**Background**

Crews in coal mine roadways need spares and roof supports brought to the face, where there is no rail and people should stay clear of moving machinery. We want a tracked mine carrier with a loader crane and a trailing-cable reel, driven by radio by an operator who walks at a distance.

**Goals**

- Carry 3000 kg, with pieces up to 2.1 m long lying inside the bed.
- Bed floor no higher than 800 mm. Whatever closes the bed's long sides opens by hand with 200 N at most.
- Crane lifts 1000 kg at 2 m from its slewing axis and 750 kg at 2.6 m, on every bearing, with the bed empty.
- Travel at 0.5 m/s on the level, climb 30 degrees fully loaded, and cross a 150 mm step.
- Carry one standard 200 m length of the mine's cable, laid and taken up as the machine travels.

**Constraints**

- In travel trim at most 5.2 m long, 2.0 m wide and 2.4 m high. At most 5.5 t empty, for the mine's hoist.
- Mean ground pressure at most 80 kPa, fully loaded.
- Supply: 660 V three-phase, motor power 22 kW. The cable is 35 mm across, with earth and pilot cores.
- Methane may be present: group I equipment to IEC 60079. A fault or gas must trip the mine's feeder.
- Wet and muddy, -5 to 40 °C.
- 30 machines a year.
- The maker is a mining machinery builder with cutting, forming, welding, machining, gear cutting, painting and assembly of its own. It has suppliers for castings, forgings, mouldings, heat treatment, hydraulics, electronics and explosion-protected electrics.

---

### What the roadway and the load ask for

I expect 5.1 t empty. With 3 t of load and 0.1 t of oil that makes 8.2 t, or 80.4 kN. On 30 degrees the slope alone takes 80.4 × sin 30 = 40 kN. The crane's hardest case is 1000 kg at 2 m. The boom pivot lies 130 mm behind the slewing axis, so the load's moment about it is 9.81 × 2.13 = 21 kN m, and the boom adds about 3.

### Reel ahead, crane in a notch, bed over the tracks

A reel for 200 m of cable needs a housing 808 mm across. Set into the bed, it would cut the 2.4 m of inside length to 1.6 m, and 2.1 m pieces would not fit. I hang it ahead of the frame. The oil tank and cooler go in a tail of 10 and 20 mm plate, which also balances the reel. A steel flat of 1100 × 200 × 60 mm, welded inside the tail's back, adds 104 kg of ballast for the crane.

A crane in the middle would split the bed. In a notch at the far front corner it leaves a full-length lane 670 mm wide and the full width behind it. The bed's farthest corner is 2.5 m from the slewing axis, so 2.6 m of reach gets to it.

The floor lies on 60 mm bearers over the 640 mm frame, 708 mm up. Control case, valves and pump sit underneath, below lift-out lids. With 3 t spread over the floor, a bearer carries about 5.3 N/mm on a 400 mm overhang. That is 0.42 kN m, or 21 MPa.

### Tracks that pull without giving way

Each sprocket has an effective radius of 229 mm. A 5400 N m travel unit gives 23.6 kN, and two give 47 kN against 40 for the slope, which leaves 7 kN for rolling. The motors have two displacements. On the small one, 0.5 m/s takes 42 l/min of the pump's 55. The large one gives the full torque at half the speed.

When the reel leads, both runs of chain pull on the idler with up to 47 kN. The recoil spring is preloaded to about 50 kN, so driving does not compress it, but a stone can. Shoes 300 mm wide on 1924 mm of track give 80.4 / 1.154 = 70 kPa. At 250 mm it would be 84, over the limit.

### A boom that stows short

A one-piece boom for this reach would put the hook 1.4 m ahead of the reel's axis and make the machine 5.4 m long, or it would have to ride over the load. So the boom telescopes. One 1000 mm extension would leave 465 mm between its bearing pads. Two of 500 mm leave 965 mm at the outer mouth, and with 750 kg at full reach the pads there carry 7.36 × 2220 / 965 = 17 kN instead of 27.

The sections are folded hexagons in S355, with walls of 6, 6 and 5 mm. At full reach the inner one is stressed most, at the middle one's mouth pads: 7.36 kN × 0.625 m = 4.6 kN m on 53 cm³, or 87 MPa before self-weight and shock. Bronze pads at the mouths screw in to take up wear, and acetal pads ride at the tails. One back-to-back cylinder moves both sections.

### Lifting, slewing and standing firm

- **Lift.** A 125 mm bore at 80 bar pushes with 98 kN. Its lever is 355 mm with the boom level, which gives 35 kN m against 24 needed. At 40 degrees, about the steepest at which the hook still reaches 2 m, the lever is 290 mm and gives 28 against 23. The valve on the cylinder holds the load.
- **Slew.** A 900 N m unit through 18 and 80 teeth gives 4.0 kN m before losses. The controller stops the crane beyond 8 degrees of tilt, where it allows 52% of the load: 5.1 kN × 2 m × sin 8 = 1.4 kN m. The ring is a bought four-point bearing in seats milled after welding.
- **Leg.** The slewing axis is 160 mm ahead of the sprockets, so a load in front has little under it. One hydraulic leg stands beside the crane, 466 mm ahead of the sprockets. It presses down with 15 kN and is then locked. The crane works only with it down.
- **Ballast.** With the leg alone, 1.4 against tipping would allow only 930 kg at 2 m and 690 kg at 2.6 m within 45 degrees of the reel. The machine tips there over the line from the leg to the near sprocket. The ballast lies 2.67 m behind that line, and the load hangs 1.83 or 2.43 m ahead of it. So the ballast adds 104 × 2.67 / (1.4 × 1.83) = 108 kg at 2 m and 104 × 2.67 / (1.4 × 2.43) = 82 kg at 2.6 m, where 70 and 60 are needed.

### Cable on, cable off

The drum's core is 356 mm, ten times the cable's diameter. Five layers of 25 turns at a mean radius of 256 mm would hold 201 m. The level-wind screw turns twice per drum turn at a lead of 17.5 mm, which is exactly one cable width. Torque is limited to 190 N m at the drum, so the pull is 0.6 kN on a full drum and 1 kN on a nearly bare one.

The cable ends in a clamp and terminal box in a bay of its own. A lead runs from there through the hollow shaft, slip rings and isolator to the control case.

### Living with methane

24 V goes to flameproof units only. Wired sensors, radio and stop buttons run on an intrinsically safe 12 V. The pilot loop passes the isolator, the case cover's switch (not drawn yet) and the methane sensor, so any of them trips the feeder and the cable goes dead too.

The control case is designed for 10 bar inside. A 15 mm wall over 250 mm sees 1 × 250² / (2 × 15²) = 139 MPa. The 19.7 mm cover, held by rows of screws 390 mm apart, sees 0.38 × 390² / 19.7² = 149 MPa. Flange and cover are ground flat, because the gap between them must quench a flame.

### Plate work for thirty a year

Castings would need patterns for a few dozen pieces. Most of the steelwork is laser-cut S355, folded, rolled or left flat, then welded and painted. The slewing ring's seats and the bores for the boom's and cylinders' pins are finished after welding. Crane pins are hardened 42CrMo4, the pivot bushes phosphor bronze, the track sprockets hardened C45 and the cable rollers acetal. Chains, track rollers, travel units, cylinders, valves, motor, pump and all electrics but the valve driver board are bought.

### Hoses, assembly and service

Crane hoses rise through the slewing ring and the hollow column. Hoses and control cables for reel and leg leave through a lined hole in the far rail, and the 660 V supply comes in through the frame's nose plate.

The frame comes first, then the track units, power pack, valves, control case, tank and tail, while it is open from above. Slewing ring, column, lift cylinder and boom follow. The reel is built on the bench and bolted to the frame's nose with six M20 screws, and the bed goes on last. The reel's near end frame splits at shaft height, so the drum can be lifted out once its shaft is drawn. The cooler's grille unscrews for cleaning.

### Check against the brief

The reel's hinged mount and ram, asked for below, are not yet in the model that follows, and hold up its release.

- **3000 kg, 2.1 m pieces:** met, for a spread load; 2.4 m inside. Heavy pieces on few points have still to be worked out for the 8 mm floor and lids.
- **Floor height:** met, 708 mm of 800.
- **Hand force:** met. The near side weighs 35 kg, so its rail takes about 175 N of the 200.
- **Crane loads:** not yet shown on every bearing. As drawn, 1.4 against tipping allows 930 + 108 = 1038 kg and 690 + 82 = 772 kg, only 4 and 3% over 1000 and 750, on estimated masses. Each degree of tilt takes off 6%. The reel's hinge and ram will use up some of the ballast's effect, so load chart and ballast have to be worked out again with them, then tested.
- **Speed:** met by calculation, 0.5 m/s.
- **30 degrees:** the pull beats the slope at 8.2 t all told, but the 7 kN left, less 1 for the cable, may not cover rolling in mud. It must be worked out again with the reel's hinge and ram: at 5.5 t empty the slope takes 8.6 × 9.81 × sin 30 = 42 kN and leaves 5 for rolling and the cable. If the drag measured on such a floor is higher, the travel units need more torque. Grip and stability are to be tested. The reel touches where the floor's slope changes by more than about 5 degrees. Its axis is 1360 mm ahead of the sprockets, where a sharp 30-degree ramp is already 1360 × tan 30 = 785 mm high. That is more than a lift for steps will give, so a steep ramp needs an eased foot even with the reel up.
- **150 mm step:** missed. The reel housing clears the floor by 116 mm. The reel needs a hinged mount and a ram that lifts it at steps and ramp feet; the lift has to be worked out for the machine pitching over an edge, and costs mass. 
- **200 m of cable:** not shown. The drum holds 201 m only if all five layers take their 25 turns, but the level wind's stroke lays 840 / 35 = 24, or 193 m in all. Its reversal must dwell for one more, or stroke and drum must grow, before the winding is tested.
- **Size:** met, 4.69 × 1.75 × 2.17 m within 5.2 × 2.0 × 2.4.
- **Mass:** to be checked once the reel's hinge and ram are drawn. The pieces add up to about 5.1 t, as the specification says, which leaves 0.4 t for those two; what they weigh must be added to it.
- **Slinging:** the stiff frame can hang on two of its four sling holes. At the hoist's 5.5 t, with 70% on one hole and the slings 30 degrees from upright, that hole sees 5.5 × 9.81 × 0.7 / cos 30 = 44 kN. Shackles of 4.75 t carry 46 kN. Their 22 mm pins press on the 12 mm rail with 44 000 / (22 × 12) = 167 MPa, and the 30 mm of plate above the hole shears at 44 000 / (2 × 30 × 12) = 61 MPa. Slings that lean inward also bend the rail sideways, which is to be worked out before release. The manual asks for these shackles and allows no flatter slings.
- **Ground pressure:** met, 70 kPa mean against 80.
- **Supply:** met, 660 V and 22 kW.
- **Feeder trip:** laid out for gas, overload, earth leakage and a broken pilot loop; to be tested with the mine's feeder.
- **Radio:** range in a roadway to be tested.
- **Group I protection, water, temperature:** to be tested. The lamps' aluminium housings must first become steel or cast iron, as IEC 60079-0 allows 15% of light metals at most; cooler and filter, also aluminium, need checking too. The long acetal rollers need an antistatic grade. The cooler sheds 10 kW with the oil 40 K above the air.
- **30 a year:** met by the choice of processes; not costed.

design.py (build123d, millimetres) builds the pieces and their assembly, and ends with product, the parts list, where each made piece names the folder of its shop programs. Its other words: bodies: what moves as one, the first standing still; joins: how the copies of a body hold; joints: a tree, each at 0 in the pose drawn; stops: copies that meet at the end of a range; loops: pins that close a linkage; couples: gears, screws, belts and cables; rolls: how it runs on the floor; springs: their two ends; cables: drawn only; order: each copy with the way it comes from, and how far; show: about six seconds of the product at work; along: threaded on before the wire is fixed; carries: the load of its use; yearly: how many are made in a year; spec: the ratings, loads, sizes and flows of such a product; drives: what moves each axis; tools: tool points with their payload; unit: two parts of one bought reducer or screw. Part 1 of 7:

FILE: design.py
"""Tracked mine carrier with a telescopic loader crane and a trailing-cable reel.

x runs across to the far side, y to the rear from the reel's axis, z up. Of two like copies the near one is the first.
"""

import math
from functools import cache

from build123d import *


# ---- Machine
HALF = 800  # half the width of the bed
SIDES = (-1, 1)  # near, far
SHEET, SHEET_BEND = 4, 8  # covers and panels, and their inside radius

# ---- Main frame
RAIL_X, RAIL_T = 400, 12
FRAME_FRONT, FRAME_REAR, FRAME_LOW, FRAME_TOP = 580, 3450, 170, 640
BELLY_Z, BELLY_T = 200, 12
BELLY_TOP = BELLY_Z + BELLY_T
CROSS_Y = (900, 1590, FRAME_REAR)  # rear faces of the cross plates
NOSE_LOW, NOSE_T = 330, 20
NOSE_BOLTS = [(x, z) for x in (-320, 0, 320) for z in (365, 605)]
DECK_X, DECK_Y, DECK_T = (40, 720), (880, 1598), 25
DECK_TOP = FRAME_TOP + DECK_T
CROSS_WINDOW_X, CROSS_WINDOW_Z, CROSS_POST = 325, (290, 595), 70  # the post between a cross plate's windows stands under the deck's inner edge
SEAT_X = 445  # bed screws
HOSE_HOLE, HOSE_HOLE_D = (740, 550), 140
SHELF_Y, SHELF_Z, SHELF_T = (3530, 3835), 500, 10
SHELF_TOP = SHELF_Z + SHELF_T
SLING_HOLE, SLING_AT = 40, [(660, 675), (3290, 590)]  # in each rail: four 4.75 t shackles lift the machine, up to 44 kN each, with the slings within 30 degrees of upright
TOW_Y, TOW_HOLE, TOW_R = 3530, 60, 70  # towing eye, 50 kN
ISOLATOR_AT, ISOLATOR, ISOLATOR_BOLTS = (750, 485), (250, 170, 130), [(y, z) for y in (-100, 100) for z in (-60, 60)]  # inside the near rail
TILT_AT = (-10, 540)  # tilt sensor, on the front cross plate

# ---- Stabiliser leg on the crane's side
LEG_AT, LEG_PLATE_X, LEG_PLATE_T = (825, CROSS_Y[0] - RAIL_T / 2), 740, 20
LEG_PLATE_W, LEG_PLATE_Z, LEG_BOLTS = 180, (440, FRAME_TOP), [(y, z) for y in (-60, 60) for z in (480, 600)]
LEG_TUBE, LEG_BORE, LEG_ROD, LEG_BARREL_Z = 80, 63, 50, (250, 720)
LEG_FOOT, LEG_UP, LEG_STROKE = 130, 200, 300  # drawn in, its foot is that far above the floor

# ---- Tracks
TRACK_X = 580  # half the gauge
LINK_PITCH, LINKS, SPROCKET_TEETH = 135, 39, 21  # the sprocket has two teeth to a link
LINK_RAIL, LINK_FOOT, SHOE_T, GROUSER, SHOE_W, LINK_BUSH = 29, 34, 8, 16, 300, 32
SPROCKET_R = LINK_PITCH / 2 / math.sin(2 * math.pi / SPROCKET_TEETH)
SPROCKET_T, SPROCKET_TIP = 25, 240
SPROCKET_Y, AXLE_Z = 1360, SPROCKET_R + LINK_FOOT + SHOE_T + GROUSER
WHEELBASE = (LINKS - SPROCKET_TEETH / 2) * LINK_PITCH / 2
IDLER_Y = SPROCKET_Y + WHEELBASE
IDLER_R = math.sqrt(SPROCKET_R ** 2 - LINK_PITCH ** 2 / 4) - LINK_RAIL
BOX_IN, BOX_T = 88, 12  # half the room in a track frame, and its wall
BOX_OUT = BOX_IN + BOX_T
BOX_Y, BOX_Z, BOX_LID = (1680, 3000), (110, 380), 10
ROLLER_D, TOP_ROLLER_D = 110, 80
ROLLER_Y = [1630 + 330 * k for k in range(5)]  # the first stands ahead of the centre of mass, so that the sprocket carries no weight
ROLLER_Z = AXLE_Z - SPROCKET_R + LINK_RAIL + ROLLER_D / 2
TOP_ROLLER_Y, TOP_ROLLER_Z = 2320, AXLE_Z + SPROCKET_R - LINK_RAIL - TOP_ROLLER_D / 2
MOUNT_Y, MOUNT_Z, MOUNT_T = (2130, 2830), 295, 20
MOUNT_BOLTS = [(y, z) for y in (-125, 125) for z in (-50, 0, 50)]
DRIVE_POSTS, DRIVE_POST_D = [(-180, 0), (170, -70), (170, 70)], 60  # round the sprocket's axis: they take the chain's pull into the rail
TRAVEL_PILOT, TRAVEL_BOLTS, HUB_PILOT, HUB_BOLTS, TRAVEL_BOLT_COUNT = 180, 220, 200, 235, 9
ADJUSTER_Y, RECOIL_Y, YOKE_Y, YOKE_T, BULKHEAD_T = 2370, 2530, 2975, 25, 25
YOKE_IN, YOKE_H, RECOIL = 67, 90, 25
RECOIL_D, RECOIL_WIRE, RECOIL_COILS, RECOIL_FREE = 160, 32, 9.5, 540  # ends ground, preset: 51 kN of preload against 47 kN from the drive, 64 kN and 640 MPa at the stop
GUARD_X, GUARD_Y, GUARD_Z, GUARD_T = 770, (1880, 3320), (265, 390), 5
GUARD_BOLTS = [(sum(GUARD_Y) / 2 + y, 352) for y in (-480, -160, 160, 480)]
LASHING_ROD, LASHING_W, LASHING_OUT, LASHING_BEND = 16, 90, 80, 28  # for the ropes of a tarpaulin, 2 kN each; the load is strapped to the eyes in the bed

# ---- Bed
BED_FRONT, NOTCH_Y, BED_REAR, NOTCH_X = 995, 1605, 3440, 30
BEARER, BEARER_Y = (80, 60, 4), (1645, 2260, 2875, 3400)
FRONT_BEARER_Y, SCREW_SHIFT, KEY_HOLE = BED_FRONT + BEARER[0] / 2, 15, 24  # the bed screws stand behind the bearers' middles, clear of the walls
FLOOR_Z, FLOOR_T = FRAME_TOP + BEARER[1], 8
FLOOR_TOP = FLOOR_Z + FLOOR_T
LID, LID_GAP = (750, BEARER_Y[1] - BEARER_Y[0] - 20), 1  # two openings in the floor, over control case, valves and pump
LID_AT = [(0, (front + rear) / 2) for front, rear in zip(BEARER_Y, BEARER_Y[1:3])]
BED_EYE_X, BED_EYE_Y, BED_EYE_T = 650, (1670, 2875, 3385), 12  # lashing points over the bearers, 10 kN each
SKIRT_Z, BED_TOP = 550, 1090
RIB, SIDE_TUBE, WALL_RAIL = (80, 40, 3), (80, 40, 2), (40, 40, 3)  # tube sections
RIB_Y = (1605, 2215, 2825)
SIDE_Z, SIDE_END_T, SIDE_SHEET = FLOOR_TOP + 4, 6, 1.5  # the near side weighs 35 kg: 175 N at its top rail
SIDE_IN = HALF - RIB[0] - SHEET  # inner edge of the drop sides
SIDE_FRONT = {-1: BED_FRONT, 1: NOTCH_Y}
WALL_W = SIDE_IN + NOTCH_X - 2 * RIB[0]
SIDE_HINGE_Y, SIDE_HINGE_Z = (1760, 2420, 3080), FLOOR_TOP + 2
HINGE_L, HINGE_LEAF, HINGE_KNUCKLE = 120, 35, 16
LATCH_X, LATCH_REACH, LATCH_T, LATCH_PIN, LATCH_BORE = 570, 180, 10, 20, 10.2
LATCH_BOSS, LATCH_SPRING, LATCH_TOP = 15, 6.2, 26
LATCH_Z = BED_TOP - LATCH_TOP
REAR_LATCH_Z = 965
BUFFER_Y, BUFFER_Z, BUFFER_H = {-1: RIB_Y[0] + RIB[1] / 2, 1: RIB_Y[1] + RIB[1] / 2}, 615, 15  # a lowered side rests on it with a rib
MUDGUARD_X = 495

# ---- Tail
TAIL_TOP, TAIL_T, TAIL_SIDE_T, TAIL_BEND = 930, 10, 20, 24  # heavy plate: the tail leads on the way in, and balances the reel
TAIL_LINE = [(3700, 400), (3810, 450), (3950, 600), (3980, 860), (3860, TAIL_TOP), (3444, TAIL_TOP)]
TAIL_BOLTS = [(3640, 620), (3780, 620)]
BALLAST, BALLAST_X = (1100, 200, 60), 170  # inside the tail's back, beside the cooler's duct: 104 kg against a load ahead of the reel
TANK_X, TANK_Y, TANK_TOP, TANK_BASE_T = (-390, 690), (3540, 3840), 900, 8  # 120 litres
TANK_BOLTS = [(x, y) for x in (TANK_X[0] - 28, TANK_X[1] + 28) for y in (3580, 3800)]
SUCTION_X, SUCTION_Z = 200, 560
DRAIN_AT, DRAIN_BOSS, DRAIN_SEAL = (-200, 3610), (50, 15), 1.5
FILTER_AT, FILTER_BOLTS = (370, 3690), 160
COOLER_AT, COOLER_BOLTS = (-580, 3780), [(x, y) for x in (-100, 100) for y in (-25, 25)]
COOLER_W, COOLER_T, COOLER_Z = 350, 90, (25, 350)
VENT, VENT_Z, GRILLE_T = (330, 170), 730, 3  # the cooler's air leaves by the tail's back
TAIL_EYES = [(side * 700, 3810) for side in SIDES]  # tapped for eye bolts: the tail weighs 300 kg with its ballast
RADIO_AT, RADIO_BOLTS = (55, 3630), [(x, y) for x in (-110, 110) for y in (-105, 105)]
STOP_AT, STOP_SCREWS = (-560, 3760), [(-20, -27), (20, 27)]
NEAR_STOP_AT, FAR_STOP_AT = (-560, 915), (520, 150)  # on the mudguard and on the chain cover's back, within reach of hook and reel
REAR_LAMP_AT, REAR_CAMERA_AT, REAR_LEAD_AT = (110, 3776), (-300, 3425), (-160, 3497)  # they look the way that the tail leads

# ---- Power pack and controls under the bed
MOTOR_X, MOTOR_Y, MOTOR_H, MOTOR_FOOT_T = -110, 2720, 180, 22  # IEC frame 180, B35
MOTOR_FEET = [(x, z) for x in (-139.5, 139.5) for z in (-121, -400)]
MOTOR_BOLTS, BELL_L, PUMP_BOLTS = 300, 190, 146  # SAE B pump flange
VALVE_AT, VALVE_BOLTS = (262, 1960), [(x, y) for x in (-35, 35) for y in (-230, 230)]
VALVE_SECTIONS = ("leg", "far track", "near track", "slew", "lift", "telescope", "reel")
VALVE_SECTION_Y = {name: 60 * k - 180 for k, name in enumerate(VALVE_SECTIONS)}
COILS = 2 * len(VALVE_SECTIONS)  # two to a section; the reel, which only pulls, has one, and so has the valve that shifts the travel motors
CASE_AT, CASE_W, CASE_L, CASE_H, CASE_WALL = (-130, 1950), 440, 520, 250, 15  # it holds 10 bar from inside
JOINT_STOCK = 0.3  # flange and cover are ground flat: the gap between them quenches a flame
CASE_BASE_T, CASE_FLANGE_T, CASE_COVER_T, CASE_LAND = 25, 25 - JOINT_STOCK, 20 - JOINT_STOCK, 40
CASE_FLOOR = BELLY_TOP + CASE_BASE_T
CASE_BOLTS = [(x, y) for x in (-212, 212) for y in (-252, 252)]  # under the walls
COVER_BOLTS = [(x, y) for x in (-195, 0, 195) for y in (-235, 235)] + [(x, y) for x in (-195, 195) for y in (-80, 80)]
GLANDS, GLAND_Z, GLAND_THREAD = ((-110, 32), (-45, 20), (20, 20), (110, 20)), 200, 15  # place across and thread
GEAR_AT = {"Contactor": (-90, -110), "Power supply": (90, -110), "Controller": (-95, 110), "Safety barrier": (-5, 110)}
GEAR_SCREWS, EARTH_AT = [(0, -85), (0, 85)], (2, -110)
BOARD_AT, BOARD_SIZE, BOARD_T, STANDOFF_H = (85, 105), (130, 200), 1.6, 20
BOARD_HOLES = [(x, y) for x in (-58, 58) for y in (-93, 0, 93)]
BOARD_PLUGS = {"supply": (-42, -84), "inputs": (-47, 0), "outputs": (46, 0)}

# ---- Crane base
SLEW_AT = (440, 1200)
RING_H, RING_INNER_BOLTS, RING_OUTER_BOLTS = 70, 285, 410
RING_INNER_D, RING_OUTER_D, SEAT_DEPTH, SEAT_PLAY = 348, 450, 3, 0.1  # each ring lies in a seat that is milled after welding
RING_Z, DECK_HOLE, FOOT_SEAT_BORE = DECK_TOP - SEAT_DEPTH, 220, 360
MODULE, GEAR_TEETH, PINION_TEETH, BACKLASH = 6, 80, 18, 0.25
GEAR_Z, GEAR_T = RING_Z + 10, 45
PINION_X = -MODULE * (GEAR_TEETH + PINION_TEETH) / 2
PINION_Z, PINION_HUB, PINION_W, PINION_BORE = FRAME_TOP + 10, 25, 40, 40
SLEW_PILOT, SLEW_MOTOR_BOLTS = 125, 200
FOOT_R, FOOT_T = 262, 25
FOOT_Z = RING_Z + RING_H - SEAT_DEPTH
FOOT_TOP = FOOT_Z + FOOT_T
KEY_ACCESS, RING_GREASE = (RING_INNER_BOLTS / 2, 0), (195, 360 / 32)  # slewing brings each inner screw under the plug; radius and angle of the raceway's nipple
FOOT_JIG_HOLES = [(0, -120), (0, 120)]  # hold the column while its seat is milled
PINION_CASE_R, PINION_CASE_H, HOUSING_T = 90, 57, 10

# ---- Column; y from the slew axis
COLUMN_HALF, COLUMN_SIDE_T, COLUMN_WEB_T = 80, 12, 10
COLUMN_REAR, COLUMN_FOOT_FRONT, COLUMN_NECK = 150, -70, (20, 1745)
COLUMN_LEAN = math.degrees(math.atan2(COLUMN_NECK[0] - COLUMN_FOOT_FRONT, COLUMN_NECK[1] - FOOT_TOP))
PIVOT, HEAD_R, BOSS_D, BUSH_D, BUSH_L = (130, 1803), 55, 80, 60, 50
PIN_D, SMALL_PIN_D, PIN_PLAY, PIN_FLOAT = 50, 35, 0.08, 0.8
PIN_COLLAR, PIN_HEAD, PIN_TAP, PIN_CAP_T = 8, 10, 24, 10
PIN_FLATS, KEEPER_T, KEEPER_REACH = 40, 8, 65  # a keeper holds each large pin by its flats, so that it turns in the bush only
KEEPER_ANGLE = {"pivot": -35, "lift": 215, "foot": 90}
LIFT_FOOT, LUG_IN, LUG_T = (-240, 865), 33, 20
LIFT_TUBE, LIFT_BORE, LIFT_ROD, LIFT_BARREL, LIFT_EYE_W = 150, 125, 90, 650, 64
PRESSURE_AT = [(100, 15, z) for z in (140, 185)]  # a sensor for each side of the piston, on the port block

# ---- Boom; s runs forward from its pivot, h up from it
BOOM_ANGLE, LIFT_RANGE, LIFT_S = -5, (-10, 60), 355
BOOM_H, ROOF = 155, 20  # height of its axis, and the slope of the hexagon's roof and keel
SECTIONS = {"outer": (85, 6, 14, -30, 1560), "middle": (71.5, 6, 14, 5, 1690), "inner": (58, 5, 10, 60, 1845)}  # half width, wall, bend radius, from, to
STROKE = 500  # of each section
MOUTH_PAD_S, TAIL_PAD_S, PAD_D, PAD_T, PAD_SHIFT = 50, 40, 40, 7, 7  # from a section's ends
PAD_THREAD, PAD_PITCH, PAD_L, PAD_PLAY, PAD_SOCKET, PAD_NUT = 35, 1.5, 35, 0.2, (12, 10), (52, 8)  # the mouth pads screw in from outside; key and depth; nut across and high
CHEEK_T, COLLAR_T, BRACKET_T, BOSS_T, PAD_BOSS_D = 15, 15, 10, 10, 50
RAM_H, RAM_ROOT_S, RAM_TIP_S, RAM_TUBE, RAM_ROD, RAM_EYE_W = 315, 30, 1770, 76, 45, 36
RAM_BORE, RAM_PISTON, RAM_ROD_L = 63, 55, 760  # a rod comes out of each end of the barrel
SADDLE_S = (1020, 1180)
TONGUE_W, TONGUE_TOP = 40, 274  # on the middle collar: the barrel takes the middle section along by it
SENSOR_AT, SENSOR_SCREWS = (440, 145), [(0, -18), (0, 18)]
HOOK_AT, HOOK_LUG_T, HOOK_DROP, HOOK_R, HOOK_WIRE = (1765, 48), 12, 62, 27, 22
HOOK_LATCH_AT, HOOK_LATCH_W = (5, -37), 10
CELL = (130, 40, 110)

# ---- Reel; y and z from its axis
REEL_Z, HOUSING_R = 520, 400  # the housing clears the floor by 116
RIM_W, RIM_T, HUB_R, HUB_RING_T, HALF_TURN = 70, 15, 120, 10, (0, 180)
SPOKE_L, UPRIGHT_SPOKE_L = [math.sqrt((HOUSING_R - RIM_T) ** 2 - edge ** 2) - HUB_R for edge in (RIM_T, RIM_T / 2)]
SPOKE_BOLTS = (-40, 40)
HUB_PLATE_X, HUB_PLATE_T, BEARING_PAD_D, BEARING_PAD_T = -790, 25, 220, 20
BEARING_BOLTS, BEARING_PILOT, BEARING_FLANGE_T = 160, 135, 15  # UCFC212
SHELL_X, WALL_X, WALL_T = -780, 330, 12
WALL_OUT = WALL_X + WALL_T
HOOD_ARC, HATCH_ARC, TROUGH_ARC = (8, 129.6), (130.4, 172), (222, 360)  # degrees from the rear, over the top
HATCH_ANGLE, HATCH_HINGE_X, HOOD_SCREWS = 130, (-525, 75), (20, 70, 120)
HANDLE_AT, HANDLE_ROD, HANDLE_W, HANDLE_OUT, HANDLE_BEND = (-20, 162), 10, 130, 45, 20  # on the hatch: x and angle
CATCH_ANGLE, CATCH_T, CATCH_SCREWS = 166, 14, [(-16, 388), (16, 388)]
DRUM_X, DRUM_R, DRUM_T, CORE_D, CORE_WALL = (-712, 288), 375, 8, 356, 6
ENTRY_W, DIVIDER_R, DIVIDER_T, DIVIDER_NOTCH = 111, 360, 6, (170, 230)  # the cable ends in a bay of its own at the near flange
HAND_HOLE, HAND_HOLE_W = (60, 125), 100  # in the core, over the window in the shaft
CLAMP_Y, CLAMP, CLAMP_BORE, CLAMP_SCREWS = 105, (71, 30, 58), 33.7, [(-26, 0), (26, 0)]  # DIN 3015-1, size 5
JOINT_BOX_Y, JOINT_BOX, JOINT_BOX_SCREWS = -35, (90, 130, 100), [(x, y) for x in (-37, 37) for y in (-76, 76)]
DRUM_HUB_D, DRUM_HUB_BORE, DRUM_HUB_L, DRUM_HUB_OUT, CABLE_D = 100, 60.04, 70, 25, 35
SHAFT_D, SHAFT_PLAY, SHAFT_WALL, SHAFT_X = 60, 0.02, 10, (-858, 680)  # ground
KEY, KEY_DEPTH = (18, 11, 50), 7  # DIN 6885
BEAM_Y, BEAM_Z, BEAM_WALL, ARM_X = (420, 540), (-110, 40), 8, -782
CHAIN_WALL_X, CHAIN_WALL_T, CHAIN_WALL_R = 590, 10, 336
CHAIN_OUT = CHAIN_WALL_X + CHAIN_WALL_T
CHAIN_TOP = [(-231, 245), (-231, 421), (308, 421), (396, 328), (396, 42)]
CHAIN_SCREW_Y = (-70, 230)
DRIVE_CHAIN, DRIVE_X, DRIVE_ANGLE = (19.05, 34, 15, 68), 565, 44  # 12B-1: pitch, teeth on the reel, teeth at the other end, links
WIND_CHAIN, WIND_X, WIND_ANGLE = (12.7, 30, 15, 96), 440, 182  # 08B-1
MOTOR_PLATE, MOTOR_PLATE_T, SAE_A_PILOT, SAE_A_BOLTS = 146, 15, 82.55, 106.4
MOTOR_PLATE_BOLTS = [(u, v) for u in (-51, 51) for v in (-55, 55)]
SLIP_R, SLIP_FLANGE_T, SLIP_CASE_T, SLIP_END, SLIP_CASE_BOLTS = 280, 13, 10, 854, 600
SLIP_MOUNTS, SLIP_MOUNT = [(-135, 0), (135, 0)], (30, 20)  # the slip ring rides on the shaft; two rubber mounts only keep it from turning
SLIP_GLAND_Y, SUPPLY_X, SUPPLY_HOLE = 205, 362, 30  # the supply runs inside the chain case, and through beam and nose plate into the frame
CAMERA_X, CAMERA_Z, CAMERA_SCREWS = 777, 286, [(-45, -75), (45, -75)]
LAMP_HOOD_X, LAMP_HOOD_Y, LAMP_HOOD_Z, LAMP_Y, LAMP_Z = (CHAIN_OUT, 890), (-410, -100), (380, 525), -200, 450
LAMP_X, LAMP_SCREWS = sum(LAMP_HOOD_X) / 2, [(-45, 0), (45, 0)]
METHANE_AT, METHANE_SCREWS = (400, 275), [(0, -38), (0, 38)]

# ---- Fairlead; y and z from the reel's axis
FACE_Y, FACE_T, FACE_X, FACE_Z, BOX_SHEET = -620, 10, (-740, 860), (-135, 50), 6
WINDOW_X, WINDOW_Z = (-672, 372), (-122, 30)
FACE_BOLTS = [(x, z) for x in (-706, 660, 780) for z in (-90, 10)]
LONG_ROLLER_D, LONG_ROLLER_Y, LONG_ROLLER_Z, AXLE_D = 50, -608, (-92, 0), 25
SIDE_ROLLER_X, SIDE_ROLLER_Y, SIDE_LUG_T = (-635, 420), -673, 25
CHUTE = [(FACE_Y, FACE_Z[0]), (-520, FACE_Z[0]), (-304, -267)]
GUIDE_Y, GUIDE_UP, TRAVERSE_X, TRAVERSE, GUIDE_ROLLERS = -552, 34, -155, 420, [(-38, -64), (38, -64)]  # level wind

PITCH = {4: 0.7, 6: 1, 8: 1.25, 10: 1.5, 12: 1.75, 14: 2, 16: 2, 20: 2.5, 30: 3.5, 32: 1.5}
CLEAR = {4: 4.5, 6: 6.6, 8: 9, 10: 11, 12: 13.5, 14: 15.5, 16: 17.5, 20: 22}
BASE = (Align.CENTER, Align.CENTER, Align.MIN)
CUT = Mode.SUBTRACT
X, Y, Z = Vector(1, 0, 0), Vector(0, 1, 0), Vector(0, 0, 1)


# ---------------------------------------------------------------- Sketch features, solid features and placing

def sin(degrees):
    return math.sin(math.radians(degrees))


def cos(degrees):
    return math.cos(math.radians(degrees))


def span(ends):
    return ends[1] - ends[0]


def polar(r, angle):
    return r * cos(angle), r * sin(angle)


def bolt_circle(d, count, start=0):
    return [polar(d / 2, start + 360 * k / count) for k in range(count)]


def moved(points, by):
    return [(u + by[0], v + by[1]) for u, v in points]


def outline(*corners, mode=Mode.ADD):
    """A polygon in the open sketch; a third number rounds that corner."""
    points, turns = [Vector(*c[:2]) for c in corners], []
    for k, (corner, p) in enumerate(zip(corners, points)):
        if len(corner) > 2:
            u, v = (points[k - 1] - p).normalized(), (points[(k + 1) % len(points)] - p).normalized()
            half = u.get_angle(v) / 2
            reach = corner[2] * cos(half) / sin(half)
            turns.append((p + u * reach, p + (u + v).normalized() * corner[2] * (1 / sin(half) - 1), p + v * reach))
        else:
            turns.append((p,))
    edges = []
    for before, turn in zip(turns[-1:] + turns, turns):
        if (before[-1] - turn[0]).length > 1e-6:
            edges.append(Edge.make_line(before[-1], turn[0]))
        if len(turn) > 1:
            edges.append(Edge.make_three_point_arc(*turn))
    add(Face(Wire(edges)), mode=mode)


def panel(us, vs, r=0, mode=Mode.ADD):
    """A rectangle between two pairs of coordinates."""
    outline(*[(us[i], vs[j], r) if r else (us[i], vs[j]) for i, j in ((0, 0), (1, 0), (1, 1), (0, 1))], mode=mode)


def disc(d, at=(0, 0), mode=Mode.ADD):
    with Locations(at):
        Circle(d / 2, mode=mode)


def holes(d, points):
    with Locations(*points):
        Circle(d / 2, mode=CUT)


def slot(start, end, width, mode=CUT):
    way = Vector(end) - Vector(start)
    with Locations((Vector(start) + Vector(end)) / 2):
        SlotCenterToCenter(way.length, width, rotation=math.degrees(math.atan2(way.Y, way.X)), mode=mode)


def folded(t, r, *line):
    """The section of a folded sheet: one face follows the line, the metal lies on its left, r is the inside radius."""
    points = [Vector(p) for p in line]
    normals = [Z.cross(b - a).normalized() for a, b in zip(points, points[1:])]
    face, back = [], []
    for p, m, n in zip(points, normals[:1] + normals, normals + normals[-1:]):
        q, turn = p + (m + n) * t / (1 + m.dot(n)), m.cross(n).Z
        radii = ((), ()) if abs(turn) < 1e-9 else ((r + t,), (r,)) if turn > 0 else ((r,), (r + t,))
        face.append((p.X, p.Y, *radii[0]))
        back.append((q.X, q.Y, *radii[1]))
    outline(*face, *back[::-1])


def sector(inner, outer, start, end):
    """The section of a rolled sheet."""
    arcs = [Edge.make_three_point_arc(*[polar(r, a) for a in (start, (start + end) / 2, end)]) for r in (inner, outer)]
    add(Face(Wire(arcs + [Edge.make_line(polar(inner, a), polar(outer, a)) for a in (start, end)])))


def rod(d, at, along, length, mode=Mode.ADD):
    with Locations(Plane(at, z_dir=along)):
        Cylinder(d / 2, length, align=BASE, mode=mode)


def bore(d, at, along, depth):
    rod(d, at, along, depth, CUT)


def blind_hole(d, at, along, depth):
    """A tapped hole, with the tap drill's run-out and point."""
    core, end = (d - PITCH[d]) / 2, depth + 2 * PITCH[d]
    with BuildPart(mode=Mode.PRIVATE) as tool:
        turned((0, 0), (d / 2, 0), (d / 2, depth), (core, depth), (core, end), (0, end + 0.6 * core))
    add(Plane(at, z_dir=along).location * tool.part, mode=CUT)


def block(xs, ys, zs, r=0, mode=Mode.ADD):
    """A box between three pairs of coordinates, its upright edges rounded by r."""
    with BuildSketch(Plane.XY.offset(zs[0]), mode=Mode.PRIVATE) as plan:
        panel(xs, ys, r)
    extrude(plan.sketch, amount=span(zs), dir=Z, mode=mode)


def turned(*profile, mode=Mode.ADD):
    """Revolves a section of (radius, z) corners about z."""
    with BuildSketch(Plane.XZ, mode=Mode.PRIVATE) as section:
        outline(*profile)
    revolve(section.sketch, axis=Axis.Z, mode=mode)


def hexagon(flats, z, height, mode=Mode.ADD):
    with BuildSketch(Plane.XY.offset(z), mode=Mode.PRIVATE) as section:
        RegularPolygon(flats / 2, 6, major_radius=False)
    extrude(section.sketch, amount=height, dir=Z, mode=mode)


def pipe(d, bend, *points):
    """A bent rod or pipe through the points."""
    with BuildLine(mode=Mode.PRIVATE) as path:
        FilletPolyline(*points, radius=bend)
    with BuildSketch(Plane(points[0], z_dir=Vector(points[1]) - Vector(points[0])), mode=Mode.PRIVATE) as section:
        Circle(d / 2)
    sweep(section.sketch, path=path.wire())


def plain_plate(us, vs, t, r=0):
    with BuildPart() as plate:
        block(us, vs, (0, t), r)
    return plate.part


def box_tube(w, h, wall, length):
    with BuildPart() as tube:
        with BuildSketch():
            RectangleRounded(w, h, 2 * wall)
            RectangleRounded(w - 2 * wall, h - 2 * wall, wall, mode=CUT)
        extrude(amount=length)
    return tube.part


def round_tube(d, wall, length):
    with BuildPart() as tube:
        Cylinder(d / 2, length, align=BASE)
        Cylinder(d / 2 - wall, length, align=BASE, mode=CUT)
    return tube.part


def edge_trim(d, length, t):
    """A rubber channel that lines a hole, or a slot along y, in a plate from z = 0 to t."""
    with BuildPart() as trim:
        for across, z, height, mode in ((d + 4, -3, 3, Mode.ADD), (d, 0, t, Mode.ADD), (d + 10, t, 4, Mode.ADD), (d - 8, -3, t + 7, CUT)):
            with BuildSketch(Plane.XY.offset(z)):
                if length:
                    SlotCenterToCenter(length, across, rotation=90)
                else:
                    disc(across)
            extrude(amount=height, mode=mode)
    return trim.part


def rolled_sheet(inner, t, arc, length):
    with BuildPart() as shell:
        with BuildSketch():
            sector(inner, inner + t, *arc)
        extrude(amount=length)
    return shell.part


def on_x(x, y=0, z=0):
    """A piece's x, y and z lie along y, z and x."""
    return Plane((x, y, z), x_dir=Y, z_dir=X).location


def on_y(y, x=0, z=0):
    """A piece's x, y and z lie along x, z and -y."""
    return Plane((x, y, z), x_dir=X, z_dir=-Y).location


def on_z(z, x=0, y=0):
    return Location((x, y, z))


def beside(side, inner, t):
    """Where a plate begins that lies from inner to inner + t out on that side."""
    return inner if side > 0 else -inner - t


def outward(side, x, y=0, z=0):
    """A piece's z points out on that side, from x out."""
    return Plane((side * x, y, z), x_dir=Y, z_dir=X * side).location


def above(place, points, height):
    """Screws whose heads bear at that height of a piece and face along its z."""
    return [place * Location((u, v, height)) for u, v in points]


def below(place, points, height=0):
    return [place * Location((u, v, height), (180, 0, 0)) for u, v in points]


def point(place, *local):
    return tuple((place * Location(local)).position)


PLACES = {}  # the place of every copy, by piece
STANDARD = {}  # standard fasteners, by piece: standard, thread, length


def fastener(name, standard, d, length, places):
    STANDARD[name], PLACES[name] = (standard, d, length), places


# ---------------------------------------------------------------- Standard parts

HEX_HEAD = {6: (10, 4), 8: (13, 5.3), 10: (16, 6.4), 12: (18, 7.5), 14: (21, 8.8), 16: (24, 10), 20: (30, 12.5)}
CAP_HEAD = {4: (7, 3), 6: (10, 5), 8: (13, 6), 10: (16, 8), 12: (18, 10), 16: (24, 14)}
BUTTON_HEAD = {6: (10.5, 3.3, 4), 10: (17.5, 5.5, 6)}
NUT_H = {12: 10.8, 16: 14.8}


def hex_head(flats, z, height):
    turned((0, z), (0.58 * flats, z), (0.58 * flats, z + 0.85 * height), (flats / 2, z + height), (0, z + height))
    hexagon(flats, z, height, Mode.INTERSECT)


@cache
def make_fastener(standard, d, length):
    with BuildPart() as part:
        if standard == "ISO4032":
            hex_head(HEX_HEAD[d][0], 0, NUT_H[d])
            bore(d, (0, 0, 0), Z, NUT_H[d])
        else:
            if standard == "ISO4017":
                hex_head(HEX_HEAD[d][0], 0, HEX_HEAD[d][1])
            turned((0, 0), (d / 2, 0), (d / 2, 0.6 - length), (d / 2 - 0.6, -length), (0, -length))
        if standard == "ISO4762":
            turned((0, 0), (CAP_HEAD[d][0] / 2, 0), (CAP_HEAD[d][0] / 2, 0.9 * d), (CAP_HEAD[d][0] / 2 - 0.1 * d, d), (0, d))
            hexagon(CAP_HEAD[d][1], 0.45 * d, d, CUT)
        if standard == "ISO7380":
            head, height, key = BUTTON_HEAD[d]
            turned((0, 0), (head / 2, 0), (head / 2, 0.15 * height), (0.42 * head, 0.55 * height), (0.22 * head, height), (0, height))
            hexagon(key, 0.4 * height, height, CUT)
        if standard == "ISO10642":
            turned((0, 0), (1.12 * d, 0), (d / 2, -0.62 * d), (0, -0.62 * d))
            hexagon(d - 2, -0.44 * d, d, CUT)
        if standard == "ISO4026":
            hexagon(d / 2, -0.4 * d, d, CUT)
    return part.part


def shoulder_screw(d, length, thread, thread_l, head, head_h):
    """ISO 7379, seated on z = 0; the shoulder is 0.2 over its length."""
    top = length + 0.2
    with BuildPart() as screw:
        turned((0, -thread_l), (thread / 2, -thread_l), (thread / 2, 0), (d / 2, 0), (d / 2, top), (head / 2, top), (head / 2, top + head_h - 1), (head / 2 - 1, top + head_h), (0, top + head_h))
        hexagon(d / 2, top + 0.4 * head_h, head_h, CUT)
    return screw.part


@cache
def make_hinge_fixed_leaf():
    """Weld-on butt hinge along x: both leaves lie on z = 0, this one toward -y with the outer knuckles and the pin."""
    with BuildPart() as leaf:
        block((-HINGE_L / 2, HINGE_L / 2), (-HINGE_LEAF, -1), (0, SHEET))
        rod(HINGE_KNUCKLE, (-HINGE_L / 2, 0, HINGE_KNUCKLE / 2), X, HINGE_L)
        block((-25.2, 25.2), (-9, 9), (0, HINGE_KNUCKLE), mode=CUT)
        rod(8, (-30, 0, HINGE_KNUCKLE / 2), X, 60)
    return leaf.part


@cache
def make_hinge_moving_leaf():
    with BuildPart() as leaf:
        block((-HINGE_L / 2, HINGE_L / 2), (9, HINGE_LEAF), (0, SHEET))
        block((-25, 25), (1, 9), (0, SHEET))
        rod(HINGE_KNUCKLE, (-25, 0, HINGE_KNUCKLE / 2), X, 50)
        bore(8.1, (-25, 0, HINGE_KNUCKLE / 2), X, 50)
    return leaf.part


# ---------------------------------------------------------------- Main frame: a welded tub of plate

RAIL_IN = RAIL_X - RAIL_T
MOUNT_HOLES = [p for y in MOUNT_Y for p in moved(MOUNT_BOLTS, (y, MOUNT_Z))] + moved(DRIVE_POSTS, (SPROCKET_Y, AXLE_Z))
SLEW_MOTOR_HOLES = moved(bolt_circle(SLEW_MOTOR_BOLTS, 4, 45), (PINION_X, 0))
BELLY_HOLES = [(MOTOR_X + x, MOTOR_Y - z) for x, z in MOTOR_FEET] + moved(VALVE_BOLTS, VALVE_AT) + moved(CASE_BOLTS, CASE_AT)
BED_SCREWS = moved([(-SEAT_X, FRONT_BEARER_Y)] + [(side * SEAT_X, y) for side in SIDES for y in BEARER_Y], (0, SCREW_SHIFT))


@cache
def make_frame_rail():
    y, z = SLING_AT[0]
    with BuildPart() as rail:
        with BuildSketch():
            outline((FRAME_FRONT, FRAME_TOP), (FRAME_FRONT, NOSE_LOW), (820, FRAME_LOW, 80), (FRAME_REAR + 10, FRAME_LOW, 40), (3690, 425), (SHELF_Y[1] - 10, SHELF_Z - 15),
                    (SHELF_Y[1] - 10, SHELF_Z), (FRAME_REAR + 10, SHELF_Z, 30), (FRAME_REAR + 10, FRAME_TOP),
                    (y + 70, FRAME_TOP, 15), (y + 40, z + 50, 40), (y - 40, z + 50, 40), (y - 70, FRAME_TOP))
            holes(SLING_HOLE, SLING_AT)
            disc(164, (SPROCKET_Y, AXLE_Z), CUT)  # the travel motor reaches through
            holes(CLEAR[20], MOUNT_HOLES)
            holes(CLEAR[10], moved(ISOLATOR_BOLTS, ISOLATOR_AT))
            disc(HOSE_HOLE_D, HOSE_HOLE, CUT)  # cables and hoses to the reel and the leg
            slot((2400, 480), (2560, 480), 120)  # hand hole at the pump
            slot((3080, 470), (3240, 470), 120)  # air for the motor's fan
        extrude(amount=RAIL_T)
    return rail.part


@cache
def make_rail_grommet():
    return edge_trim(HOSE_HOLE_D, 0, RAIL_T)


def nose_plate(hole):
    with BuildPart() as plate:
        with BuildSketch():
            panel((-RAIL_X, RAIL_X), (NOSE_LOW, FRAME_TOP))
            holes(hole, NOSE_BOLTS)
            disc(SUPPLY_HOLE, (SUPPLY_X, REEL_Z), CUT)
        extrude(amount=NOSE_T)
    return plate.part


@cache
def make_frame_nose_plate():
    return nose_plate(CLEAR[20])


@cache
def make_cross_plate():
    with BuildPart() as plate:
        with BuildSketch():
            panel((-RAIL_IN, RAIL_IN), (BELLY_TOP, FRAME_TOP))
            for side in SIDES:  # ways for hoses and cables
                panel(sorted((DECK_X[0] + side * CROSS_POST / 2, side * CROSS_WINDOW_X)), CROSS_WINDOW_Z, 40, CUT)
        extrude(amount=RAIL_T)
    return plate.part


@cache
def make_front_cross_plate():
    """Nearly solid: it takes the leg's moment across the frame."""
    with BuildPart() as plate:
        with BuildSketch():
            panel((-RAIL_IN, RAIL_IN), (BELLY_TOP, FRAME_TOP))
            disc(230, (-185, 450), CUT)  # cables
            disc(170, (255, 525), CUT)  # hoses
            holes(6, moved(SENSOR_SCREWS, TILT_AT))
        extrude(amount=RAIL_T)
    return plate.part


@cache
def make_belly_plate():
    with BuildPart() as plate:
        with BuildSketch():
            panel((-RAIL_IN, RAIL_IN), (CROSS_Y[1] - 2 * RAIL_T, FRAME_REAR))
            outline((-2 * TOW_R, FRAME_REAR), (2 * TOW_R, FRAME_REAR), (TOW_R - 10, TOW_Y + TOW_R, TOW_R), (10 - TOW_R, TOW_Y + TOW_R, TOW_R))
            disc(TOW_HOLE, (0, TOW_Y), CUT)
            holes(CLEAR[12], BELLY_HOLES)
            holes(60, [(220, 2450), (220, 3300)])  # drains
        extrude(amount=BELLY_T)
    return plate.part


@cache
def make_crane_deck():
    """About the slew axis; a wing reaches out to the leg."""
    (left, right), (front, rear), tip = DECK_X, DECK_Y, LEG_PLATE_X + LEG_PLATE_T
    first, last = [LEG_AT[1] + way * LEG_PLATE_W / 2 for way in SIDES]
    corners = [(left, front, 15), (tip - 150, front, 40), (tip - 70, first, 40), (tip, first), (tip, last), (right, last + 40, 40), (right, rear, 15), (left, rear, 15)]
    with BuildPart() as deck:
        with BuildSketch():
            outline(*[(x - SLEW_AT[0], y - SLEW_AT[1], *r) for x, y, *r in corners])
            disc(DECK_HOLE, mode=CUT)  # hoses
            disc(SLEW_PILOT, (PINION_X, 0), CUT)
            holes(16, bolt_circle(RING_INNER_BOLTS, 12))
            holes(12, SLEW_MOTOR_HOLES)
        extrude(amount=DECK_T)
        bore(RING_INNER_D + SEAT_PLAY, (0, 0, DECK_T), -Z, SEAT_DEPTH)
    return deck.part


@cache
def make_deck_rib():
    return plain_plate((CROSS_Y[0], CROSS_Y[1] - RAIL_T), (FRAME_TOP - 42, FRAME_TOP), RAIL_T)


@cache
def make_front_gusset():
    with BuildPart() as plate:
        with BuildSketch():
            outline((RAIL_X, FRAME_TOP), (RAIL_X, BELLY_TOP), (LEG_PLATE_X, LEG_PLATE_Z[0] + 10), (LEG_PLATE_X, FRAME_TOP))
        extrude(amount=RAIL_T)
    return plate.part


@cache
def make_rear_gusset():
    """It stands on the deck, which leaves 66 over the track's grousers."""
    left, right = DECK_X[0] + 20, DECK_X[1] - 20
    with BuildPart() as plate:
        with BuildSketch():
            outline((left, 0), (right, 0), (right, 20), (RAIL_X + 60, 60, 80), (RAIL_X - 60, 60, 80), (left, 20))
        extrude(amount=20)
    return plate.part


@cache
def make_leg_plate():
    with BuildPart() as plate:
        with BuildSketch():
            (low, top), half = LEG_PLATE_Z, LEG_PLATE_W / 2
            outline((-half, low, 15), (half, low, 15), (half, top), (-half, top))
            holes(CLEAR[20], LEG_BOLTS)
        extrude(amount=LEG_PLATE_T)
    return plate.part


LEG_FACE = LEG_PLATE_X + LEG_PLATE_T - LEG_AT[0]


@cache
def make_leg_barrel():
    """About its axis, z as in the machine, with its flange and holding valve."""
    (low, top), r = LEG_BARREL_Z, LEG_TUBE / 2
    with BuildPart() as barrel:
        turned((0, low), (r + 5, low), (r + 5, low + 50), (r, low + 55), (r, top, 8), (0, top))
        block((LEG_FACE, LEG_FACE + 22), (-LEG_PLATE_W / 2, LEG_PLATE_W / 2), LEG_PLATE_Z)
        block((LEG_FACE, -20), (-30, 30), LEG_PLATE_Z)
        block((-30, 30), (-r - 35, 10 - r), (450, 545), 4)
        for y, z in LEG_BOLTS:
            bore(20, (LEG_FACE, y, z), X, 22)
        turned((0, low), (LEG_ROD / 2 + 0.05, low), (LEG_ROD / 2 + 0.05, top - 70 - LEG_STROKE), (LEG_BORE / 2, top - 70 - LEG_STROKE), (LEG_BORE / 2, top - 20), (0, top - 20), mode=CUT)
    return barrel.part


@cache
def make_leg_rod():
    """Foot, rod and piston."""
    top, r, piston = LEG_BARREL_Z[1] - 20, LEG_ROD / 2, LEG_BORE / 2 - 0.05
    with BuildPart() as part:
        turned((0, LEG_UP), (LEG_FOOT / 2, LEG_UP, 4), (LEG_FOOT / 2, LEG_UP + 14), (r + 10, LEG_UP + 24), (r + 10, LEG_UP + 42), (r, LEG_UP + 42), (r, top - 50), (piston, top - 50), (piston, top), (0, top))
    return part.part


ISOLATOR_GLANDS = ((-70, REEL_Z - ISOLATOR_AT[1]), (50, -48))  # in and out


@cache
def make_isolator():
    """Its back on z = 0, y up."""
    length, height, depth = ISOLATOR
    with BuildPart() as case:
        block((-length / 2, length / 2), (-height / 2, height / 2), (0, depth), 14)
        rod(60, (0, height / 2, depth / 2), Y, 10)  # collar for the padlock
        for at in ISOLATOR_GLANDS:
            rod(40, (*at, depth), Z, 28)
        for at in ISOLATOR_BOLTS:
            blind_hole(10, (*at, 0), Z, 16)
    return case.part


@cache
def make_isolator_handle():
    top, middle = ISOLATOR[1] / 2 + 10, ISOLATOR[2] / 2
    with BuildPart() as handle:
        rod(36, (0, top, middle), Y, 30)
        rod(18, (0, top + 20, middle), X, 100)
    return handle.part


@cache
def make_bed_seat():
    with BuildPart() as seat:
        with BuildSketch():
            outline((RAIL_X - SEAT_X, -40), (30, -40, 15), (30, 40, 15), (RAIL_X - SEAT_X, 40))
            disc(12, mode=CUT)
        extrude(amount=20)
    return seat.part


SHELF_X = HALF - TAIL_SIDE_T
COOLER_HOLES = moved(COOLER_BOLTS, COOLER_AT)


@cache
def make_tail_shelf():
    """Its underside on z = 0; x and y as in the machine."""
    with BuildPart() as shelf:
        with BuildSketch(Plane.XZ.offset(-SHELF_Y[1])):
            folded(SHELF_T, 24, (-SHELF_X, 170), (-SHELF_X, 0), (SHELF_X, 0), (SHELF_X, 170))
        extrude(amount=span(SHELF_Y))
        for d, points in ((10, TANK_BOLTS), (CLEAR[10], COOLER_HOLES)):
            for at in points:
                bore(d, (*at, 0), Z, SHELF_T)
        bore(DRAIN_BOSS[0] + 24, (*DRAIN_AT, 0), Z, SHELF_T)
        for y, z in TAIL_BOLTS:
            bore(10, (-HALF, y, z - SHELF_Z), X, 2 * HALF)
    return shelf.part


CRANE = on_z(0, *SLEW_AT)
PLACES.update({
    "Belly plate": [on_z(BELLY_Z)],
    "Frame rail": [on_x(beside(side, RAIL_IN, RAIL_T)) for side in SIDES],
    "Rail grommet": [on_x(RAIL_IN, *HOSE_HOLE)],
    "Cross plate": [on_y(y) for y in CROSS_Y[1:]],
    "Front cross plate": [on_y(CROSS_Y[0])],
    "Frame nose plate": [on_y(FRAME_FRONT)],
    "Deck rib": [on_x(DECK_X[0])],
    "Front gusset": [on_y(CROSS_Y[0])],
    "Rear gusset": [on_y(CROSS_Y[1], z=DECK_TOP)],
    "Leg plate": [on_x(LEG_PLATE_X, LEG_AT[1])],
    **dict.fromkeys(("Leg barrel", "Leg rod"), [on_z(0, *LEG_AT)]),
    **dict.fromkeys(("Isolator", "Isolator handle"), [on_x(-RAIL_IN, *ISOLATOR_AT)]),
    "Tilt sensor": [on_y(CROSS_Y[0] - RAIL_T, *TILT_AT)],
    "Crane deck": [CRANE * on_z(FRAME_TOP)],
    "Bed seat": [Location((x, y, FRAME_TOP - 20), (0, 0, 0 if x > 0 else 180)) for x, y in BED_SCREWS],
    "Tail shelf": [on_z(SHELF_Z)],
})
fastener("Leg bolt", "ISO4017", 20, 40, below(PLACES["Leg plate"][0], LEG_BOLTS))
fastener("Isolator bolt", "ISO4017", 10, 25, below(PLACES["Isolator"][0], ISOLATOR_BOLTS, -RAIL_T))
fastener("Tilt sensor screw", "ISO4762", 6, 30, above(PLACES["Tilt sensor"][0], SENSOR_SCREWS, 20))


# ---------------------------------------------------------------- Track units

BOX_INNER, BOX_OUTER = TRACK_X - BOX_OUT, TRACK_X + BOX_OUT


def track_side(outer):
    with BuildPart() as plate:
        with BuildSketch():
            outline((ROLLER_Y[0] - 40, BOX_Z[0], 15), (BOX_Y[1] + 60, BOX_Z[0], 40), (BOX_Y[1] + 200, AXLE_Z - 72), (IDLER_Y + 100, AXLE_Z - 72, 15),
                    (IDLER_Y + 100, AXLE_Z + 72, 15), (BOX_Y[1] + 100, AXLE_Z + 72), (BOX_Y[1], BOX_Z[1]), (BOX_Y[0], BOX_Z[1]),
                    (BOX_Y[0], AXLE_Z - 10, 30), (ROLLER_Y[0] - 40, ROLLER_Z + 45, 30))
            slot((IDLER_Y - 40, AXLE_Z), (IDLER_Y + 140, AXLE_Z), 48)  # the idler's bolt runs here
            holes(CLEAR[16], [(y, ROLLER_Z) for y in ROLLER_Y])
            if outer:
                slot((ADJUSTER_Y + 80, AXLE_Z), (ADJUSTER_Y + 140, AXLE_Z), 70)  # for the grease gun
                holes(12, GUARD_BOLTS)
        extrude(amount=BOX_T)
    return plate.part


@cache
def make_track_inner_plate():
    return track_side(False)


@cache
def make_track_outer_plate():
    return track_side(True)


@cache
def make_track_top_plate():
    return plain_plate((-BOX_OUT, BOX_OUT), BOX_Y, BOX_LID)


@cache
def make_track_end_plate():
    return plain_plate((-BOX_IN, BOX_IN), (AXLE_Z - 70, BOX_Z[1]), BOX_LID)


@cache
def make_adjuster_bulkhead():
    with BuildPart() as plate:
        with BuildSketch():
            panel((-BOX_IN, BOX_IN), (-70, BOX_Z[1] - AXLE_Z))
            disc(CLEAR[20], mode=CUT)
        extrude(amount=BULKHEAD_T)
    return plate.part


@cache
def make_yoke_guide():
    return plain_plate((YOKE_Y - 25, IDLER_Y + 90), (0, 20), 20)


@cache
def make_drive_plate():
    """About the sprocket's axis."""
    with BuildPart() as plate:
        with BuildSketch():
            outline((-20, -150, 145), (240, -95), (490, -95, 20), (490, 85, 20), (240, 95), (-20, 150, 145), (-218, 42, 30), (-218, -42, 30))
            disc(TRAVEL_PILOT, mode=CUT)
            holes(CLEAR[14], bolt_circle(TRAVEL_BOLTS, TRAVEL_BOLT_COUNT))
        extrude(amount=MOUNT_T)
    return plate.part


@cache
def make_drive_post():
    """It stands on the rail at z = 0."""
    with BuildPart() as post:
        Cylinder(DRIVE_POST_D / 2, MOUNT_TUBE[3], align=BASE)
        blind_hole(20, (0, 0, 0), Z, 30)
    return post.part


MOUNT_TUBE = (200, 150, 8, BOX_INNER - RAIL_X - MOUNT_T)


@cache
def make_mount_tube():
    return box_tube(*MOUNT_TUBE)


@cache
def make_mount_flange():
    with BuildPart() as flange:
        with BuildSketch():
            RectangleRounded(310, 200, 15)
            holes(20, MOUNT_BOLTS)
            disc(60, mode=CUT)  # vent and drain
        extrude(amount=MOUNT_T)
    return flange.part


@cache
def make_top_roller_lug():
    """About the roller's axis."""
    foot = BOX_Z[1] + BOX_LID - TOP_ROLLER_Z
    with BuildPart() as lug:
        with BuildSketch():
            outline((-65, foot), (65, foot), (28, 30, 20), (-28, 30, 20))
            disc(CLEAR[16], mode=CUT)
        extrude(amount=BOX_T)
    return lug.part


def roller_shell(d):
    r = d / 2
    with BuildPart() as shell:
        turned((20.05, -62), (r + 9, -62), (r + 9, -54), (r, -49), (r, -16), (r - 8, -10), (r - 8, 10), (r, 16), (r, 49), (r + 9, 54), (r + 9, 62), (20.05, 62))
    return shell.part


@cache
def make_bottom_roller():
    return roller_shell(ROLLER_D)


@cache
def make_top_roller():
    return roller_shell(TOP_ROLLER_D)


def wheel_shaft(d, half, hub, thread):
    """A shaft with a seal collar and a tapped hole at each end."""
    with BuildPart() as shaft:
        turned((0, -half), (d / 2 + 12, -half), (d / 2 + 12, -hub - 0.2), (d / 2, -hub - 0.2), (d / 2, hub + 0.2), (d / 2 + 12, hub + 0.2), (d / 2 + 12, half), (0, half))
        for way in SIDES:
            bore(thread, (0, 0, way * half), Z * -way, 32)
    return shaft.part


@cache
def make_bottom_roller_shaft():
    return wheel_shaft(40, BOX_IN, 62, 16)


@cache
def make_top_roller_shaft():
    return wheel_shaft(40, BOX_IN, 62, 16)


@cache
def make_idler_shaft():
    return wheel_shaft(50, YOKE_IN, 55, 20)


@cache
def make_idler():
    half = [(25.05, 55), (55, 55), (60, 14, 10), (IDLER_R - 30, 14, 10), (IDLER_R - 20, 47), (IDLER_R, 47), (IDLER_R, 16), (IDLER_R + 15, 12)]
    with BuildPart() as idler:
        turned(*half, *[(r, -z, *rest) for r, z, *rest in half[::-1]])
    return idler.part


@cache
def make_yoke_arm():
    """About the idler's axis."""
    root = YOKE_Y + YOKE_T - IDLER_Y
    with BuildPart() as arm:
        with BuildSketch():
            outline((root, -YOKE_H / 2), (50, -YOKE_H / 2, 10), (50, YOKE_H / 2, 10), (root, YOKE_H / 2))
            disc(CLEAR[20], mode=CUT)
        extrude(amount=20)
    return arm.part


@cache
def make_yoke_plate():
    with BuildPart() as plate:
        with BuildSketch():
            RectangleRounded(2 * YOKE_IN, 130, 15)
            Rectangle(2 * (YOKE_IN + 20), YOKE_H - 10)  # bears on the arms' ends
            disc(36.5, mode=CUT)
        extrude(amount=YOKE_T)
    return plate.part


@cache
def make_track_adjuster():
    """Grease cylinder along z: piston rod, spring seat, spring guide and tie bolt."""
    seat, yoke = RECOIL_Y - ADJUSTER_Y, YOKE_Y - ADJUSTER_Y
    with BuildPart() as adjuster:
        turned((0, 0), (28, 0), (28, 80), (45, 80), (45, seat - 20), (RECOIL_D / 2, seat - 20), (RECOIL_D / 2, seat), (45, seat), (45, yoke - RECOIL),
               (18, yoke - RECOIL), (18, yoke + YOKE_T), (15, yoke + YOKE_T), (15, yoke + YOKE_T + 30), (0, yoke + YOKE_T + 30))
        rod(16, (-62, 0, 110), X, 124)  # grease valve and relief plug
        bore(20, (0, 0, 0), Z, 32)
    return adjuster.part


@cache
def make_adjuster_nut():
    with BuildPart() as nut:
        hex_head(46, 0, 25.6)
        bore(30, (0, 0, 0), Z, 25.6)
    return nut.part


@cache
def make_recoil_spring():
    return round_tube(RECOIL_D, RECOIL_WIRE, YOKE_Y - RECOIL_Y)


SPROCKET_SEAT = BOX_OUT - SPROCKET_T / 2  # from the travel unit's flange

@cache
def make_travel_motor():
    """Fixed part of the travel unit; z points out from the drive plate."""
    with BuildPart() as case:
        turned((0, -120), (70, -120), (75, -110), (75, -MOUNT_T), (TRAVEL_PILOT / 2 - 0.03, -MOUNT_T), (TRAVEL_PILOT / 2 - 0.03, 0), (125, 0), (125, 22), (98, 28), (98, 50), (60, 50), (60, 150), (0, 150))
        block((-50, 50), (-45, 45), (-160, -120), 8)  # brake valve with the oil ports
        for at in bolt_circle(TRAVEL_BOLTS, TRAVEL_BOLT_COUNT):
            bore(14, (*at, 0), Z, 24)
    return case.part


@cache
def make_travel_hub():
    r = HUB_PILOT / 2 - 0.03
    with BuildPart() as hub:
        turned((60.05, 50.3), (100, 50.3), (106, SPROCKET_SEAT - 22), (135, SPROCKET_SEAT - 22), (135, SPROCKET_SEAT), (r, SPROCKET_SEAT), (r, 272, 4), (90, 272), (90, 280, 3), (0, 280), (0, 150.3), (60.05, 150.3))
        for at in bolt_circle(HUB_BOLTS, TRAVEL_BOLT_COUNT):
            bore(14, (*at, SPROCKET_SEAT), -Z, 22)
        for at in bolt_circle(110, 2, 90):
            bore(16, (*at, 280), -Z, 5)  # oil plugs
        bore(30, (0, 0, 280), -Z, 3)  # the plug over the sun gear, which is drawn out for towing
    return hub.part


@cache
def make_track_sprocket():
    seat = LINK_BUSH / 2 + 0.2
    with BuildPart() as sprocket:
        with BuildSketch():
            Circle(SPROCKET_TIP)
            with PolarLocations(SPROCKET_R, SPROCKET_TEETH, 90):
                outline((-2 * seat, 0, seat), (20, -(20 + 2 * seat) * sin(30) / cos(30)), (20, (20 + 2 * seat) * sin(30) / cos(30)), mode=CUT)
            disc(HUB_PILOT, mode=CUT)
            holes(CLEAR[14], bolt_circle(HUB_BOLTS, TRAVEL_BOLT_COUNT))
        extrude(amount=SPROCKET_T)
    return sprocket.part


def chain_pins(pitch, teeth, other_teeth, links):
    """Distance between the wheels, and the pins of a closed chain, clockwise from the top of the wheel at the origin."""
    r1, r2 = [pitch / 2 / sin(180 / n) for n in (teeth, other_teeth)]
    lean = 0
    for _ in range(20):
        wrap = other_teeth * (0.5 - lean / 180)
        run = (links - teeth * (0.5 + lean / 180) - wrap) / 2
        distance = run * pitch / cos(lean)
        lean = math.degrees(math.asin((r1 - r2) / distance))
    far, pins = Vector(distance, 0), []
    for s in range(links):
        if s < run:
            pins.append(Vector(polar(r1, 90 - lean)) + Vector(polar(s * pitch, -lean)))
        elif s < run + wrap:
            pins.append(far + Vector(polar(r2, 90 - lean - (s - run) * 360 / other_teeth)))
        elif s < 2 * run + wrap:
            pins.append(far + Vector(polar(r2, lean - 90)) - Vector(polar((s - run - wrap) * pitch, lean)))
        else:
            pins.append(Vector(polar(r1, lean - 90 - (s - 2 * run - wrap) * 360 / teeth)))
    return distance, pins


def link_places(pins):
    return [Location((p + q) / 2, (0, 0, math.degrees(math.atan2(q.Y - p.Y, q.X - p.X)))) for p, q in zip(pins, pins[1:] + pins[:1])]
